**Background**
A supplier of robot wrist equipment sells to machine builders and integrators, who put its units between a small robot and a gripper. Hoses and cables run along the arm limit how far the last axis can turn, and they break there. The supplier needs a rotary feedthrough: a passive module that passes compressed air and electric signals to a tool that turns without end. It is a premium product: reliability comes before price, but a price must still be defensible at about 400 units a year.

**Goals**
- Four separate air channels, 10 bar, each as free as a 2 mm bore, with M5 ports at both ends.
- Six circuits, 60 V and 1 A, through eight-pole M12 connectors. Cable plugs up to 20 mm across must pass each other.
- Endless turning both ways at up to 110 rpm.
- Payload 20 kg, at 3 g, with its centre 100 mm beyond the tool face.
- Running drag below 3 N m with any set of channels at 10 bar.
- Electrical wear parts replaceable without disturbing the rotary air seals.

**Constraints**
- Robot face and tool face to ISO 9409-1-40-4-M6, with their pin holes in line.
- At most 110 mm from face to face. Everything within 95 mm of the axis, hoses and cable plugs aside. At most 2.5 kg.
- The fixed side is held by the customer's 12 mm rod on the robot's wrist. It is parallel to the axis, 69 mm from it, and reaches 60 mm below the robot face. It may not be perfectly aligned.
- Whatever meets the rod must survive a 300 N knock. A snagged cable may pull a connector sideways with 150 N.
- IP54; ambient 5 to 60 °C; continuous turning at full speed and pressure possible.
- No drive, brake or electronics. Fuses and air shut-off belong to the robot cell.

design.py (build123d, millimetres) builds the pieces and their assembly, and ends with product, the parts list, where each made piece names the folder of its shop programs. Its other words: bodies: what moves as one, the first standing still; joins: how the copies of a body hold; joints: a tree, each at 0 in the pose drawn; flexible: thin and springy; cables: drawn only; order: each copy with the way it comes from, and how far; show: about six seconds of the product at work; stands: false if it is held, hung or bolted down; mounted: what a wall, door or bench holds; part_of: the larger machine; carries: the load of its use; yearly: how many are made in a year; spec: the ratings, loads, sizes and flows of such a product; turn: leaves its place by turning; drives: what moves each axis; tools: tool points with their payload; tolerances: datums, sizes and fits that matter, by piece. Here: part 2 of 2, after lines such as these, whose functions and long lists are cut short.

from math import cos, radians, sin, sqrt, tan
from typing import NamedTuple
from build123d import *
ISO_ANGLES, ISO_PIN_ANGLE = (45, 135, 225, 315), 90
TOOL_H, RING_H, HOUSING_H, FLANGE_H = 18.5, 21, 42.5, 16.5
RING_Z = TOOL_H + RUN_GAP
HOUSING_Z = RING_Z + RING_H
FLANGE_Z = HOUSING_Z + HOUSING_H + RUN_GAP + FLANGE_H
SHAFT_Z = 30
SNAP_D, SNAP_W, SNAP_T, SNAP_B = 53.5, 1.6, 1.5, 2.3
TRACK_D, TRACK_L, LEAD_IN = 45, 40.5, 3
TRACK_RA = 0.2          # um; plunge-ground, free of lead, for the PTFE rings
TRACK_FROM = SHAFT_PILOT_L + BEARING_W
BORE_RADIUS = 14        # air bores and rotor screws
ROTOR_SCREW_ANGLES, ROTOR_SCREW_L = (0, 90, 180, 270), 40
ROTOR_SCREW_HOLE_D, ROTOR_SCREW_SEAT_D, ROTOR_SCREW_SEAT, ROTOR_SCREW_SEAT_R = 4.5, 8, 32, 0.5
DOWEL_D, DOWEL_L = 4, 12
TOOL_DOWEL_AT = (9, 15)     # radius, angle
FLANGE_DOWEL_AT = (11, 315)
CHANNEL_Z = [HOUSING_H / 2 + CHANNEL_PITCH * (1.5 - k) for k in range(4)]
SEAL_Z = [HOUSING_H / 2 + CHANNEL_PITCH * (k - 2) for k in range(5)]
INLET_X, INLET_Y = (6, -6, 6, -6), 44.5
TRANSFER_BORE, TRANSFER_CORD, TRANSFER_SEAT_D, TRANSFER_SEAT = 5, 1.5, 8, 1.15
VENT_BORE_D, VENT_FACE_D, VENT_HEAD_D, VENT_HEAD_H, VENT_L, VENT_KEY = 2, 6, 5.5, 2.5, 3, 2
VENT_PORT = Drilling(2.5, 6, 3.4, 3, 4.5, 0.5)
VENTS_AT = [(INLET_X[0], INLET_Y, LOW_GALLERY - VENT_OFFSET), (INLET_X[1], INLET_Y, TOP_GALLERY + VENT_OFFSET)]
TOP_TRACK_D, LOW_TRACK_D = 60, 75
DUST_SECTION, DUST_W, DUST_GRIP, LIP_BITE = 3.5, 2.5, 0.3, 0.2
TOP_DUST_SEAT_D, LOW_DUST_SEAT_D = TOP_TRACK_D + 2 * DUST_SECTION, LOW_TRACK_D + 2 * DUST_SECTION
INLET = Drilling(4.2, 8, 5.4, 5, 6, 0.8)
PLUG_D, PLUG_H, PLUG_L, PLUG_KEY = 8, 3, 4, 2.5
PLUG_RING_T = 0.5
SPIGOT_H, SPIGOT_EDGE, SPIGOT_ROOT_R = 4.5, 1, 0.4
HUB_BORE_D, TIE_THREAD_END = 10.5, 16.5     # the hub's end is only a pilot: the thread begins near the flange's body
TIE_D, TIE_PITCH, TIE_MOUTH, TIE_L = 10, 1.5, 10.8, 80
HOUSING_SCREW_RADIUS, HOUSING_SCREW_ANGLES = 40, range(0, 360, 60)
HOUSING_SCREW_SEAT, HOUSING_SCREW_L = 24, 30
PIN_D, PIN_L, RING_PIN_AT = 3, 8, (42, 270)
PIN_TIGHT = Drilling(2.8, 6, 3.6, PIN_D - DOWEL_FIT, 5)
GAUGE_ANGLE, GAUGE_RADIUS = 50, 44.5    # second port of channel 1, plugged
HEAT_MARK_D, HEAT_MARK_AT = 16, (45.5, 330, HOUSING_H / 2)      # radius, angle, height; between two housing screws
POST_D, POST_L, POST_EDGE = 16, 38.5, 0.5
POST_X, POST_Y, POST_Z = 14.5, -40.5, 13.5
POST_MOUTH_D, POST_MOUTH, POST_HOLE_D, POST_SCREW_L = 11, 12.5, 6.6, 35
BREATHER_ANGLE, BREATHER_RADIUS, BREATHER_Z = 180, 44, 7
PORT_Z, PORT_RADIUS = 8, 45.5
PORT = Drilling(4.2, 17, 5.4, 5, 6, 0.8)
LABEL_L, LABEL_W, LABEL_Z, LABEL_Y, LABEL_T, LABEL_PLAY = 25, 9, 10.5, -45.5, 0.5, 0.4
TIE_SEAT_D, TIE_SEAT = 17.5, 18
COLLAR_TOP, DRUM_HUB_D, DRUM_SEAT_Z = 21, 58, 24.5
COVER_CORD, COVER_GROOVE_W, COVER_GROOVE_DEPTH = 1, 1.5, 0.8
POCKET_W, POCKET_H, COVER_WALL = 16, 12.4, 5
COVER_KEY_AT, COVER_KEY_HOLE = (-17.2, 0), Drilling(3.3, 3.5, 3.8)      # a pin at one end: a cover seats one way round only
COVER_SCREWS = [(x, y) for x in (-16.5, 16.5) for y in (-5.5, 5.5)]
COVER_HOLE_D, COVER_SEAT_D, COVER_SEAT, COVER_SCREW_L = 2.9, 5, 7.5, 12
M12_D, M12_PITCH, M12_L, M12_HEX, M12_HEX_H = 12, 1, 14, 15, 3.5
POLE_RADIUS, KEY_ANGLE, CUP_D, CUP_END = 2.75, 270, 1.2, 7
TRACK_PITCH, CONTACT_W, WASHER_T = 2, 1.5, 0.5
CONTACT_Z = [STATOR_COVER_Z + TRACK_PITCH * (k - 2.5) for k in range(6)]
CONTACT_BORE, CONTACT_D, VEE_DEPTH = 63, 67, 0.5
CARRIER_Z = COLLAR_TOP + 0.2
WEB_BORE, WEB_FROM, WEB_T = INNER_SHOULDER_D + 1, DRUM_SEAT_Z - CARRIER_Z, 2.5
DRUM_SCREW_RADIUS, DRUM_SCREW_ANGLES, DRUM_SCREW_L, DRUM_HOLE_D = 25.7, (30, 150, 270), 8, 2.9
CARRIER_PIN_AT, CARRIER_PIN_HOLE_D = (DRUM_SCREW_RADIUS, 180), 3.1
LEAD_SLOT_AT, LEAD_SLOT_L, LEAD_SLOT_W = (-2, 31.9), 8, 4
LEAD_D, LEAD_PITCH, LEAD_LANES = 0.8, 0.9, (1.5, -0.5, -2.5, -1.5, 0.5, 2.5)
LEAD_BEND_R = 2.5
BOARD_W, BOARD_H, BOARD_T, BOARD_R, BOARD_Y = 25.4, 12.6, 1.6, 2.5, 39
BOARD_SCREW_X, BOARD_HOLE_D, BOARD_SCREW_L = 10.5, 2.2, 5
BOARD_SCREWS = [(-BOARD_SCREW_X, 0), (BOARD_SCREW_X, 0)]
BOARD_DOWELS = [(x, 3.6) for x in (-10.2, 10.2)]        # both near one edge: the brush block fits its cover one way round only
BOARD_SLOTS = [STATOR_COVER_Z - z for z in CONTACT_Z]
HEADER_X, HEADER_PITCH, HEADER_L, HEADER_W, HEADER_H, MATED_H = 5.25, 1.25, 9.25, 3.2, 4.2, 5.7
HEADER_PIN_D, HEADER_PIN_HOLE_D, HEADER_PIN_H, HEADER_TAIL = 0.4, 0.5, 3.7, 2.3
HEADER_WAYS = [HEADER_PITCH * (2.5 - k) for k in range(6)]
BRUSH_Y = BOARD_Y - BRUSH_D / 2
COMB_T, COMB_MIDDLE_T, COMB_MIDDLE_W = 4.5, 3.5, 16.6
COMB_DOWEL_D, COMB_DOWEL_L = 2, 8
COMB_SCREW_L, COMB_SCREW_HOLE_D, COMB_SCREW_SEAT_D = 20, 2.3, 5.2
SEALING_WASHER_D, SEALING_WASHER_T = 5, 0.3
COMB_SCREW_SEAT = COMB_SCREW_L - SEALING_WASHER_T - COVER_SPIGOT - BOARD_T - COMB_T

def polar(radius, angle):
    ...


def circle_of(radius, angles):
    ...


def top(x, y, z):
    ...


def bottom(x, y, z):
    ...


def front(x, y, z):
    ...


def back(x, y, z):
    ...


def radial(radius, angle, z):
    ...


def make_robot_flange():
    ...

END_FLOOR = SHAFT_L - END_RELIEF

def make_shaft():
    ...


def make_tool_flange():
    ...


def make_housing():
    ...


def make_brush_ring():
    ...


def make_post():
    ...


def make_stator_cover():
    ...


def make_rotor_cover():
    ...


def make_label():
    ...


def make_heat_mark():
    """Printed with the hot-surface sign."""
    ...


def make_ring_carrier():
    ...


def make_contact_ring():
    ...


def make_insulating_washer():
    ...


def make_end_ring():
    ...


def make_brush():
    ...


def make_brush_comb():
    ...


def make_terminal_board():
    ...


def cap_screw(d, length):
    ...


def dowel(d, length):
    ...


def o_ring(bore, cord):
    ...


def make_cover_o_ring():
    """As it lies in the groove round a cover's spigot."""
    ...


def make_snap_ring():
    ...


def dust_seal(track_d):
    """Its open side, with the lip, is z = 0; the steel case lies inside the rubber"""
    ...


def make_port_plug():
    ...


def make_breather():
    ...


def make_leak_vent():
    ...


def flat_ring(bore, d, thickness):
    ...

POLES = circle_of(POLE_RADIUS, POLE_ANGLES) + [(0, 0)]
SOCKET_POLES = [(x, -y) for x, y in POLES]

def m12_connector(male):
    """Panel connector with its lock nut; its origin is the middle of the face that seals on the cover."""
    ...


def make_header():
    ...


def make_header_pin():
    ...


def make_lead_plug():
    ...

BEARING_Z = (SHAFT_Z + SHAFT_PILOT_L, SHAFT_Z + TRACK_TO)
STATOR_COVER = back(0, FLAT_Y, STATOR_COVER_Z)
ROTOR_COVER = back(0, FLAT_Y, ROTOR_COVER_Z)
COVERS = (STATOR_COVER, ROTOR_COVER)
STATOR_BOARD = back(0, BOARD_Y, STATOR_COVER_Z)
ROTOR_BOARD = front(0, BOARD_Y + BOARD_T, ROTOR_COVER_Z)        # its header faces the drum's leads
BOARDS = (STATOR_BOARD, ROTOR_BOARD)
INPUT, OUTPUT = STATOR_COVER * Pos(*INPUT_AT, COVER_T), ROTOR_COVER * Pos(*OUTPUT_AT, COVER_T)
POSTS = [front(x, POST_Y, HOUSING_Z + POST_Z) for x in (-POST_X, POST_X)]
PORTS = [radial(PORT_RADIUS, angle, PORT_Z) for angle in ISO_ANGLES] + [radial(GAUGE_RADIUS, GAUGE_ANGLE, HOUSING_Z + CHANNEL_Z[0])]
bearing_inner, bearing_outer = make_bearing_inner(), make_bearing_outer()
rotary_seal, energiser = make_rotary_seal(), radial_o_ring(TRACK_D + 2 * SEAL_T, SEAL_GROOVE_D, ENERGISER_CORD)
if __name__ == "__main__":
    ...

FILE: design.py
    transfer_ring = o_ring(TRANSFER_BORE, TRANSFER_CORD)
    contact_ring, washer, brush = make_contact_ring(), make_insulating_washer(), make_brush()
    post, cover_o_ring, port_plug, plug_ring = make_post(), make_cover_o_ring(), make_port_plug(), flat_ring(INLET.size, PLUG_D, PLUG_RING_T)
    board, header, lead_plug = make_terminal_board(), make_header(), make_lead_plug()
    rotor_screw, housing_screw = cap_screw(4, ROTOR_SCREW_L), cap_screw(3, HOUSING_SCREW_L)
    post_screw, cover_screw, board_screw = cap_screw(6, POST_SCREW_L), cap_screw(2.5, COVER_SCREW_L), cap_screw(2, BOARD_SCREW_L)
    rotor_dowel, pin, header_pin = dowel(DOWEL_D, DOWEL_L), dowel(PIN_D, PIN_L), make_header_pin()
    drum_screw, comb_screw, comb_dowel = cap_screw(2.5, DRUM_SCREW_L), cap_screw(2, COMB_SCREW_L), dowel(COMB_DOWEL_D, COMB_DOWEL_L)
    sealing_washer, leak_vent = flat_ring(BOARD_HOLE_D, SEALING_WASHER_D, SEALING_WASHER_T), make_leak_vent()

    assembly = Compound(children=[
        top(0, 0, HOUSING_Z) * make_housing(),  # Housing-1
        top(0, 0, RING_Z) * make_brush_ring(),  # Brush ring-1
        top(0, 0, FLANGE_Z) * make_robot_flange(),  # Robot flange-1
        top(0, 0, SHAFT_Z) * make_shaft(),  # Shaft-1
        top(0, 0, 0) * make_tool_flange(),  # Tool flange-1
        *[top(0, 0, z) * bearing_inner for z in BEARING_Z],  # Bearing inner ring
        *[top(0, 0, z) * bearing_outer for z in BEARING_Z],  # Bearing outer ring
        top(0, 0, BEARING_Z[0] - SNAP_T / 2) * make_snap_ring(),  # Snap ring-1
        *[top(0, 0, HOUSING_Z + z) * rotary_seal for z in SEAL_Z],  # Rotary seal
        *[top(0, 0, HOUSING_Z + z) * energiser for z in SEAL_Z],  # Energiser O-ring
        *[top(*at, SHAFT_Z - TRANSFER_SEAT / 2) * transfer_ring for at in circle_of(BORE_RADIUS, ISO_ANGLES)],  # Transfer O-ring
        top(0, 0, FLANGE_Z - FLANGE_H) * dust_seal(TOP_TRACK_D),  # Upper dust seal-1
        top(0, 0, RING_Z) * dust_seal(LOW_TRACK_D),  # Lower dust seal-1
        bottom(0, 0, TIE_SEAT) * cap_screw(TIE_D, TIE_L),  # Tie screw-1
        *[top(*at, SHAFT_Z + ROTOR_SCREW_SEAT) * rotor_screw for at in circle_of(BORE_RADIUS, ROTOR_SCREW_ANGLES)],  # Rotor screw
        top(*polar(*TOOL_DOWEL_AT), SHAFT_Z - DOWEL_L / 2) * rotor_dowel,  # Rotor dowel-1
        top(*polar(*FLANGE_DOWEL_AT), SHAFT_Z + END_FLOOR - DOWEL_L / 2) * rotor_dowel,  # Rotor dowel-2
        *[top(*at, HOUSING_Z + HOUSING_SCREW_SEAT) * housing_screw for at in circle_of(HOUSING_SCREW_RADIUS, HOUSING_SCREW_ANGLES)],  # Housing screw
        top(*polar(*RING_PIN_AT), HOUSING_Z - PIN_TIGHT.length) * pin,  # Locating pin-1
        top(*polar(*CARRIER_PIN_AT), DRUM_SEAT_Z - PIN_TIGHT.length) * pin,  # Locating pin-2
        STATOR_COVER * Pos(*COVER_KEY_AT, -PIN_TIGHT.length) * pin,  # Locating pin-3
        ROTOR_COVER * Pos(*COVER_KEY_AT, -PIN_TIGHT.length) * pin,  # Locating pin-4
        *[place * post for place in POSTS],  # Torque post
        *[place * Pos(0, 0, POST_L - POST_MOUTH) * post_screw for place in POSTS],  # Post screw
        *[place * plug_ring for place in PORTS],  # Plug sealing ring
        *[place * Pos(0, 0, PLUG_RING_T) * port_plug for place in PORTS],  # Port plug
        radial(BREATHER_RADIUS, BREATHER_ANGLE, RING_Z + BREATHER_Z) * make_breather(),  # Breather-1
        *[back(x, y, HOUSING_Z + z) * leak_vent for x, y, z in VENTS_AT],  # Leak vent
        front(0, LABEL_Y, LABEL_Z) * make_label(),  # Label-1
        top(0, 0, HOUSING_Z) * radial(*HEAT_MARK_AT) * make_heat_mark(),  # Heat mark-1
        top(0, 0, CARRIER_Z) * make_ring_carrier(),  # Ring carrier-1
        *[top(*at, DRUM_SEAT_Z + WEB_T) * drum_screw for at in circle_of(DRUM_SCREW_RADIUS, DRUM_SCREW_ANGLES)],  # Drum screw
        *[top(0, 0, z) * contact_ring for z in CONTACT_Z],  # Contact ring
        *[top(0, 0, z + CONTACT_W / 2) * washer for z in CONTACT_Z[:-1]],  # Insulating washer
        top(0, 0, CONTACT_Z[-1] + CONTACT_W / 2) * make_end_ring(),  # End ring-1
        *[place * board for place in BOARDS],  # Terminal board
        *[top(0, BRUSH_Y, z) * brush for z in CONTACT_Z],  # Brush
        STATOR_BOARD * make_brush_comb(),  # Brush comb-1
        *[STATOR_BOARD * Pos(*at, -COMB_T) * comb_dowel for at in BOARD_DOWELS],  # Comb dowel
        *[STATOR_COVER * Pos(*at, COMB_SCREW_SEAT) * sealing_washer for at in BOARD_SCREWS],  # Sealing washer
        *[STATOR_COVER * Pos(*at, COMB_SCREW_SEAT + SEALING_WASHER_T) * comb_screw for at in BOARD_SCREWS],  # Comb screw
        *[ROTOR_BOARD * Pos(*at, BOARD_T) * board_screw for at in BOARD_SCREWS],  # Board screw
        *[place * Pos(HEADER_X, 0, BOARD_T) * header for place in BOARDS],  # Board header
        *[place * Pos(HEADER_X, way, BOARD_T) * header_pin for place in BOARDS for way in HEADER_WAYS],  # Header pin
        *[place * Pos(HEADER_X, 0, BOARD_T) * lead_plug for place in BOARDS],  # Lead plug
        STATOR_COVER * make_stator_cover(),  # Stator cover-1
        ROTOR_COVER * make_rotor_cover(),  # Rotor cover-1
        *[place * Pos(0, 0, COVER_GROOVE_DEPTH / 2) * cover_o_ring for place in COVERS],  # Cover O-ring
        *[place * Pos(*at, COVER_SEAT) * cover_screw for place in COVERS for at in COVER_SCREWS],  # Cover screw
        INPUT * m12_connector(male=True),  # Input connector-1
        OUTPUT * m12_connector(male=False),  # Output connector-1
    ])


def copies(name, *numbers):
    return [f"{name}-{n}" for n in numbers]


def point_on(place, x, y, z):
    return list((place * Pos(x, y, z)).position)


UP, DOWN, FRONT, BACK, LEFT, RIGHT = [0, 0, 1], [0, 0, -1], [0, -1, 0], [0, 1, 0], [-1, 0, 0], [1, 0, 0]
ANODISED = "#8a8068 anodised aluminium"
ALUMINIUM = "aluminium 6061-T6"
M12_THREAD = [{"male": True, "d": M12_D, "pitch": M12_PITCH, "from": [0, 0, 0], "to": [0, 0, -COVER_WALL]}]
M5_THREAD = [{"male": True, "d": INLET.size, "pitch": INLET.pitch, "from": [0, 0, 0], "to": [0, 0, -PLUG_L]}]
M3_THREAD = [{"male": True, "d": VENT_PORT.size, "pitch": VENT_PORT.pitch, "from": [0, 0, 0], "to": [0, 0, -VENT_L]}]
DUST_SEAL = "springless single-lip dust seal, FKM 75 on a steel case, greased, {:g} x {:g} x {:g}"
HEADER = "keyed header 1.25 mm, 6 ways, Molex 53047-0610, 125 V 1 A"
BEARING = "deep groove ball bearing 61808-2RS with FKM seals, 40 x 52 x 7"


def stator_pigtail(k):
    """From a way of the lead plug to a solder cup of the input, with a fold that lets the brush block be lifted and unplugged."""
    y, r, high = HEADER_WAYS[k], LEAD_BEND_R, BOARD_T + MATED_H
    low = high - 0.7 * r
    course = [(HEADER_X, BOARD_T + HEADER_PIN_H, BACK), (HEADER_X, high, BACK), (HEADER_X - r, high + r, LEFT), (HEADER_X - 2 * r, high, FRONT),
              (HEADER_X - 2 * r, low, FRONT), (HEADER_X - 3 * r, low - r, LEFT), (HEADER_X - 4 * r, low, BACK)]
    return [*[["stator", point_on(STATOR_BOARD, x, y, z), heading] for x, z, heading in course], ["stator", point_on(INPUT, *POLES[k], -CUP_END), BACK]]


def rotor_pigtail(k):
    """From a slot of the rotor's board to a solder cup of the output."""
    return [["rotor", point_on(ROTOR_BOARD, 0, BOARD_SLOTS[k], 0), BACK], ["rotor", point_on(OUTPUT, *SOCKET_POLES[k], -CUP_END), BACK]]


def drum_lead(k):
    """From the inside of contact ring k, down the slot, to the drum's plug, with a loop that lets the cover be lifted and unplugged."""
    x, r = LEAD_SLOT_AT[0] + LEAD_PITCH * LEAD_LANES[k], LEAD_BEND_R
    y, at_ring = CONTACT_BORE / 2 - LEAD_D, sqrt((CONTACT_BORE - LEAD_D) ** 2 / 4 - x ** 2) - 0.1
    way = point_on(ROTOR_BOARD, HEADER_X, HEADER_WAYS[k], BOARD_T + HEADER_PIN_H)
    z = way[2]
    course = [([x, at_ring, CONTACT_Z[k]], DOWN), ([x, y, z + r], DOWN), ([x, y - r, z], FRONT),
              ([(x + HEADER_X) / 2, y - 2 * r, z], RIGHT), ([HEADER_X, y - r, z], BACK), (way, BACK)]
    return [["rotor", point, heading] for point, heading in course]


def outward(angle):
    return [*polar(1, angle), 0]


product = {
    "name": "Rotary feedthrough DDF 2-040-1-P4-E6",
    "yearly": 400,
    "part_of": "robot wrist",
    "stands": False,
    # The robot holds the rotor by this flange, and a rod on its wrist keeps the stator from turning
    "mounted": ["Robot flange-1"],
    "pieces": {
        "Housing": {"folder": "housing", "material": ALUMINIUM, "finish": ANODISED},
        "Brush ring": {"folder": "brush_ring", "material": ALUMINIUM, "finish": ANODISED},
        "Robot flange": {"folder": "robot_flange", "material": "aluminium 7075-T6", "finish": ANODISED,
                         "threads": [{"male": False, "d": TIE_D, "pitch": TIE_PITCH, "from": [0, 0, SPIGOT_H], "to": [0, 0, -TIE_THREAD_END]}]},
        "Shaft": {"folder": "shaft", "material": "stainless steel 420", "finish": "stainless steel"},
        "Tool flange": {"folder": "tool_flange", "material": "aluminium 7075-T6", "finish": ANODISED},
        "Torque post": {"folder": "torque_post", "material": ALUMINIUM, "finish": ANODISED},
        "Stator cover": {"folder": "stator_cover", "material": ALUMINIUM, "finish": ANODISED},
        "Rotor cover": {"folder": "rotor_cover", "material": ALUMINIUM, "finish": ANODISED},
        "Label": {"folder": "label", "material": "PET", "finish": "#2c3a66 plastic"},
        "Heat mark": {"folder": "heat_mark", "material": "PET", "finish": "yellow plastic"},
        "Ring carrier": {"folder": "ring_carrier", "material": "phenolic laminate", "finish": "#6b4226 plastic"},
        "End ring": {"folder": "end_ring", "material": "phenolic laminate", "finish": "#6b4226 plastic"},
        "Insulating washer": {"folder": "insulating_washer", "material": "PET", "finish": "white plastic"},
        # Polished, with 5 um of hard gold on nickel; the tracks carry a film of PFPE contact oil
        "Contact ring": {"folder": "contact_ring", "material": "brass C360", "finish": "gold"},
        "Brush comb": {"folder": "brush_comb", "material": "phenolic laminate", "finish": "#6b4226 plastic"},
        "Brush": {"folder": "brush", "material": "phosphor bronze", "finish": "gold", "flexible": True},
        "Terminal board": {"folder": "terminal_board", "material": "FR4", "finish": "green plastic"},
        "Bearing inner ring": {"bought": BEARING, "material": "bearing steel 100Cr6", "finish": "steel", "grams": 12},
        "Bearing outer ring": {"bought": BEARING, "material": "bearing steel 100Cr6", "finish": "steel", "grams": 22},
        "Snap ring": {"bought": "snap ring for bores SB 52", "material": "spring steel", "finish": "blackened steel", "flexible": True},
        # Drag of all seals and bearings: 1 N m without air; 1.7 at 6 bar and 2.2 at 10 bar (25 W at 110 rpm) with every other channel live
        "Rotary seal": {"bought": "double-acting rotary seal ring, light series, filled PTFE, greased, for shaft 45, groove 49.9 x 2.2", "material": "PTFE", "finish": "dark grey plastic", "flexible": True},
        "Energiser O-ring": {"bought": "ORING 46.2x1.8", "material": "rubber FKM", "finish": "black rubber"},
        "Transfer O-ring": {"bought": "ORING 5x1.5", "material": "rubber FKM", "finish": "black rubber"},
        "Cover O-ring": {"bought": "O-ring FKM 75, size 24 by 1, laid round the cover's spigot", "material": "rubber FKM", "finish": "black rubber"},
        "Upper dust seal": {"bought": DUST_SEAL.format(TOP_TRACK_D, TOP_DUST_SEAT_D, DUST_W), "material": "rubber FKM", "finish": "black rubber", "grams": 3},
        "Lower dust seal": {"bought": DUST_SEAL.format(LOW_TRACK_D, LOW_DUST_SEAT_D, DUST_W), "material": "rubber FKM", "finish": "black rubber", "grams": 4},
        # Every cap screw in metal goes in with threadlocker. The tie screw is class 10.9, at 55 N m: with 22 kN or more, the robot flange stays shut to 180 N m
        "Tie screw": {"bought": f"ISO4762 M10x{TIE_L}"},
        "Rotor screw": {"bought": f"ISO4762 M4x{ROTOR_SCREW_L}"},
        "Housing screw": {"bought": f"ISO4762 M3x{HOUSING_SCREW_L}", "finish": "blackened steel"},
        "Post screw": {"bought": f"ISO4762 M6x{POST_SCREW_L}", "finish": "zinc steel"},
        "Cover screw": {"bought": f"ISO4762 M2.5x{COVER_SCREW_L}"},
        "Board screw": {"bought": f"ISO4762 M2x{BOARD_SCREW_L}"},
        "Drum screw": {"bought": f"ISO4762 M2.5x{DRUM_SCREW_L}"},
        "Comb screw": {"bought": f"ISO4762 M2x{COMB_SCREW_L}"},
        "Sealing washer": {"bought": "NYLON M2"},
        "Comb dowel": {"bought": f"ISO2338 {COMB_DOWEL_D}x{COMB_DOWEL_L}"},
        "Rotor dowel": {"bought": f"ISO2338 {DOWEL_D}x{DOWEL_L}"},
        "Locating pin": {"bought": f"ISO2338 {PIN_D}x{PIN_L}"},
        "Port plug": {"bought": "screw plug M5 with hexagon socket", "material": "steel", "finish": "zinc steel", "threads": M5_THREAD},
        "Breather": {"bought": "breather screw M5 with hexagon socket and sintered bronze filter", "material": "brass", "finish": "brass", "threads": M5_THREAD},
        "Leak vent": {"bought": "silencer screw M3 with sintered bronze filter", "material": "brass", "finish": "brass", "threads": M3_THREAD},
        "Plug sealing ring": {"bought": "captive sealing ring for M5 plugs, 5 x 8 x 0.5", "material": "PA6", "finish": "grey plastic"},
        # The standard asks only 30 V of eight poles: both connectors are of a make that is rated 60 V
        "Input connector": {"bought": "M12 panel plug connector, A-coded, 8 pins, solder cups, IP67, positionable, with lock nut and FKM O-ring, 60 V 2 A",
                            "material": "brass", "finish": "nickel", "grams": 12, "threads": M12_THREAD},
        "Output connector": {"bought": "M12 panel socket connector, A-coded, 8 sockets, solder cups, IP67, positionable, with lock nut and FKM O-ring, 60 V 2 A",
                             "material": "brass", "finish": "nickel", "grams": 14, "threads": M12_THREAD},
        "Board header": {"bought": HEADER, "material": "PA6", "finish": "white plastic", "grams": 0.1},
        "Header pin": {"bought": HEADER, "material": "phosphor bronze", "finish": "tin"},
        "Lead plug": {"bought": "keyed crimp plug 1.25 mm, 6 ways, Molex 51021-0600, 125 V 1 A", "material": "PA6", "finish": "white plastic", "grams": 0.2},
    },
    "bodies": {
        "stator": ["Housing-1", "Brush ring-1"],
        "rotor": [
            "Robot flange-1", "Shaft-1", "Tool flange-1", "Tie screw-1", "Label-1", "Upper dust seal-1", *copies("Locating pin", 2, 4),
            "Ring carrier-1", "End ring-1", *copies("Drum screw", 1, 2, 3), "Rotor cover-1", "Cover O-ring-2", "Output connector-1",
            "Terminal board-2", "Board header-2", "Lead plug-2", *copies("Header pin", *range(7, 13)), *copies("Board screw", 1, 2),
            *copies("Bearing inner ring", 1, 2), *copies("Rotor dowel", 1, 2), *copies("Rotor screw", 1, 2, 3, 4),
            *copies("Transfer O-ring", 1, 2, 3, 4), *copies("Port plug", 1, 2, 3, 4), *copies("Plug sealing ring", 1, 2, 3, 4),
            *copies("Contact ring", *range(1, 7)), *copies("Insulating washer", *range(1, 6)), *copies("Cover screw", 5, 6, 7, 8)],
    },
    "joins": [
        *[[inner, "Shaft-1", "press"] for inner in copies("Bearing inner ring", 1, 2)],
        *[[dowel_pin, "Shaft-1", "press"] for dowel_pin in copies("Rotor dowel", 1, 2)],
        *[[pin_copy, "Brush ring-1", "press"] for pin_copy in copies("Locating pin", 1, 3)],
        *[[pin_copy, "Tool flange-1", "press"] for pin_copy in copies("Locating pin", 2, 4)],
        ["Upper dust seal-1", "Robot flange-1", "press"], ["Lower dust seal-1", "Brush ring-1", "press"],
        ["End ring-1", "Ring carrier-1", "glue"], ["Label-1", "Tool flange-1", "glue"], ["Heat mark-1", "Housing-1", "glue"],
        *[[dowel_pin, "Brush comb-1", "glue"] for dowel_pin in copies("Comb dowel", 1, 2)],
        *[[contact, "Ring carrier-1", "glue"] for contact in copies("Contact ring", *range(1, 7))],
        *[[wire, "Terminal board-1", "solder"] for wire in copies("Brush", *range(1, 7))],
        *[[f"Header pin-{6 * n + k}", f"Terminal board-{n + 1}", "solder"] for n in (0, 1) for k in range(1, 7)],
        # Each plug is pushed in by hand and held by its friction lock
        *[[f"Lead plug-{n}", f"Board header-{n}", "press"] for n in (1, 2)],
    ],
    # The robot's last axis turns the rotor; the unit has no drive, brake or stop
    "joints": [{"name": "turn", "type": "hinge", "on": "stator", "moves": "rotor", "at": [0, 0, HOUSING_Z], "axis": UP}],
    "drives": [],
    "tools": [{"on": "Tool flange-1", "at": [0, 0, 0], "payload_kg": 20}],
    "carries": [{"on": ["Tool flange-1"], "newtons": 200}],
    # No rail of its own: six passive circuits of 60 V, 1 A, fused in the robot cell.
    # Circuit n: input pin n, pigtail, way n of the stator's board, brush n, contact ring n, drum lead, way n of the rotor's board, pigtail, output socket n.
    # Leads: PTFE-insulated, 0.14 mm2; those of the drum are potted in the carrier's slot and end in a keyed plug.
    "cables": [{"d": LEAD_D, "finish": f"{colour} plastic", "through": lead(k)}
               for lead in (stator_pigtail, drum_lead, rotor_pigtail) for k, colour in enumerate(("white", "brown", "green", "yellow", "grey", "pink"))],
    "order": [
        {"put": ["Housing-1"]},
        # Each PTFE ring is folded to a kidney shape, opened in its groove and sized with a mandrel
        *[{"put": [name], "from": UP, "travel": 60} for k in range(1, 6) for name in (f"Energiser O-ring-{k}", f"Rotary seal-{k}")],
        {"group": "shaft", "steps": [
            {"put": ["Shaft-1"]},
            {"put": ["Rotor dowel-1"], "from": DOWN, "travel": 15},
            {"put": ["Rotor dowel-2"], "from": UP, "travel": 15},
            {"put": ["Bearing inner ring-1", "Bearing outer ring-1"], "from": DOWN, "travel": 25}]},
        {"put": ["@shaft"], "from": DOWN, "travel": 70},
        {"put": ["Snap ring-1"], "from": DOWN, "travel": 15},
        {"put": ["Bearing inner ring-2", "Bearing outer ring-2"], "from": UP, "travel": 20},
        {"group": "brush ring", "steps": [
            {"put": ["Brush ring-1"]},
            {"put": ["Locating pin-1"], "from": UP, "travel": 10},
            {"put": ["Locating pin-3"], "from": BACK, "travel": 10},
            {"put": ["Lower dust seal-1"], "from": DOWN, "travel": 10}]},
        {"put": ["@brush ring"], "from": DOWN, "travel": 25},      # with a film of flange sealant
        {"put": copies("Housing screw", *range(1, 7)), "from": UP, "travel": 55},
        {"group": "tool side", "steps": [
            {"put": ["Tool flange-1"]},
            {"put": ["Locating pin-2"], "from": UP, "travel": 25},
            {"put": ["Locating pin-4"], "from": BACK, "travel": 10},
            # Each ring goes on with its lead already soldered to it; the finished drum's plug is fed through the tool flange's slot
            {"group": "drum", "steps": [
                {"put": ["Ring carrier-1"]},
                *[{"put": [name], "from": UP, "travel": 20} for k in range(1, 6) for name in (f"Contact ring-{k}", f"Insulating washer-{k}")],
                {"put": ["Contact ring-6"], "from": UP, "travel": 20},
                {"put": ["End ring-1"], "from": UP, "travel": 20}]},
            {"put": ["@drum"], "from": UP, "travel": 20},
            {"put": copies("Drum screw", 1, 2, 3), "from": UP, "travel": 25},
            {"put": copies("Transfer O-ring", 1, 2, 3, 4), "from": UP, "travel": 15}]},
        {"put": ["@tool side"], "from": DOWN, "travel": 25},
        {"put": copies("Rotor screw", 1, 2, 3, 4), "from": UP, "travel": 75},
        {"group": "rotor cover", "steps": [
            {"put": ["Rotor cover-1"]},
            {"put": ["Output connector-1"], "from": BACK, "travel": 15},
            {"put": ["Cover O-ring-2"], "from": FRONT, "travel": 10},
            {"group": "rotor board", "steps": [
                {"put": ["Terminal board-2"]},
                {"put": ["Board header-2", *copies("Header pin", *range(7, 13))], "from": FRONT, "travel": 10}]},
            {"put": ["@rotor board"], "from": FRONT, "travel": 10},
            {"put": copies("Board screw", 1, 2), "from": FRONT, "travel": 15},
            # The drum's plug is pushed home just before the cover closes
            {"put": ["Lead plug-2"], "from": FRONT, "travel": 10}]},
        {"put": ["@rotor cover"], "from": BACK, "travel": 20},
        {"group": "stator cover", "steps": [
            {"put": ["Stator cover-1"]},
            {"put": copies("Sealing washer", 1, 2), "from": BACK, "travel": 10},
            {"put": ["Input connector-1"], "from": BACK, "travel": 15},
            {"put": ["Cover O-ring-1"], "from": FRONT, "travel": 10},
            # The brushes stand in the comb's slits while their feet are soldered from behind the board
            {"group": "brush block", "steps": [
                {"put": ["Terminal board-1"]},
                {"put": ["Board header-1", *copies("Header pin", *range(1, 7))], "from": BACK, "travel": 10},
                {"group": "comb", "steps": [{"put": ["Brush comb-1"]}, {"put": copies("Comb dowel", 1, 2), "from": BACK, "travel": 10}]},
                {"put": ["@comb"], "from": FRONT, "travel": 10},
                {"put": copies("Brush", *range(1, 7)), "from": FRONT, "travel": 15},
                {"put": ["Lead plug-1"], "from": BACK, "travel": 10}]},
            {"put": ["@brush block"], "from": FRONT, "travel": 15},
            {"put": copies("Comb screw", 1, 2), "from": BACK, "travel": 35}]},
        {"put": ["@stator cover"], "from": BACK, "travel": 25},
        {"put": copies("Cover screw", *range(1, 9)), "from": BACK, "travel": 35},
        {"group": "robot side", "steps": [{"put": ["Robot flange-1"]}, {"put": ["Upper dust seal-1"], "from": DOWN, "travel": 15}]},
        {"put": ["@robot side"], "from": UP, "travel": 25},
        {"put": ["Tie screw-1"], "from": DOWN, "travel": 100},
        {"put": copies("Torque post", 1, 2), "from": FRONT, "travel": 15},
        {"put": copies("Post screw", 1, 2), "from": FRONT, "travel": 55},
        *[{"put": [f"{name}-{k}"], "from": outward(angle), "travel": 15}
          for k, angle in enumerate((*ISO_ANGLES, GAUGE_ANGLE), 1) for name in ("Plug sealing ring", "Port plug")],
        {"put": ["Breather-1"], "from": outward(BREATHER_ANGLE), "travel": 15},
        {"put": copies("Leak vent", 1, 2), "from": BACK, "travel": 15},
        {"put": ["Label-1"], "from": FRONT, "travel": 10},
        {"put": ["Heat mark-1"], "from": outward(HEAT_MARK_AT[1]), "travel": 10},
    ],
    "show": [
        {"move": {"turn": 90}, "seconds": 1},
        {"move": {"turn": 720}, "seconds": 3, "steady": True},
        {"move": {"turn": 0}, "seconds": 2.5},
    ],
    "tolerances": {"Shaft": {"features": [{"at": [TRACK_D / 2, 0, TRACK_FROM + TRACK_L / 2], "size": "h6", "ra": TRACK_RA}]}},
    "spec": {
        "grams": 2000,
        "volts": 60, "ip": 54,
        "loads": [
            {"on": "Tool flange-1", "newtons": 600, "way": [1, 0, 0], "at": [0, 0, -100]},      # 20 kg at 3 g, 100 under the tool face
            {"on": "Torque post-2", "newtons": 50, "way": [1, 0, 0], "at": [POST_X, POST_Y - POST_L + 10, HOUSING_Z + POST_Z]},      # starting drag
            {"on": "Torque post-1", "newtons": 300, "way": DOWN, "at": [-POST_X, POST_Y - POST_L, HOUSING_Z + POST_Z]},      # a knock, or a hand's full force
            {"on": "Output connector-1", "newtons": 150, "way": [1, 0, 0], "at": point_on(OUTPUT, 0, 0, M12_L)},      # a snagged cable
            {"in": "Housing-1", "bar": 10}],
        "mates": [["Robot flange-1", "PCD 40"], ["Tool flange-1", "PCD 40"], ["Tool flange-1", "M6"], ["Tool flange-1", "M5"], ["Housing-1", "M5"]],
        "flows": [{"of": "air", "bar": 10, "in": [x, INLET_Y - 2, HOUSING_Z + z], "out": [*polar(PORT_RADIUS - PORT.length, angle), PORT_Z], "bore": 2}
                  for x, z, angle in zip(INLET_X, CHANNEL_Z, ISO_ANGLES)],
    },
}
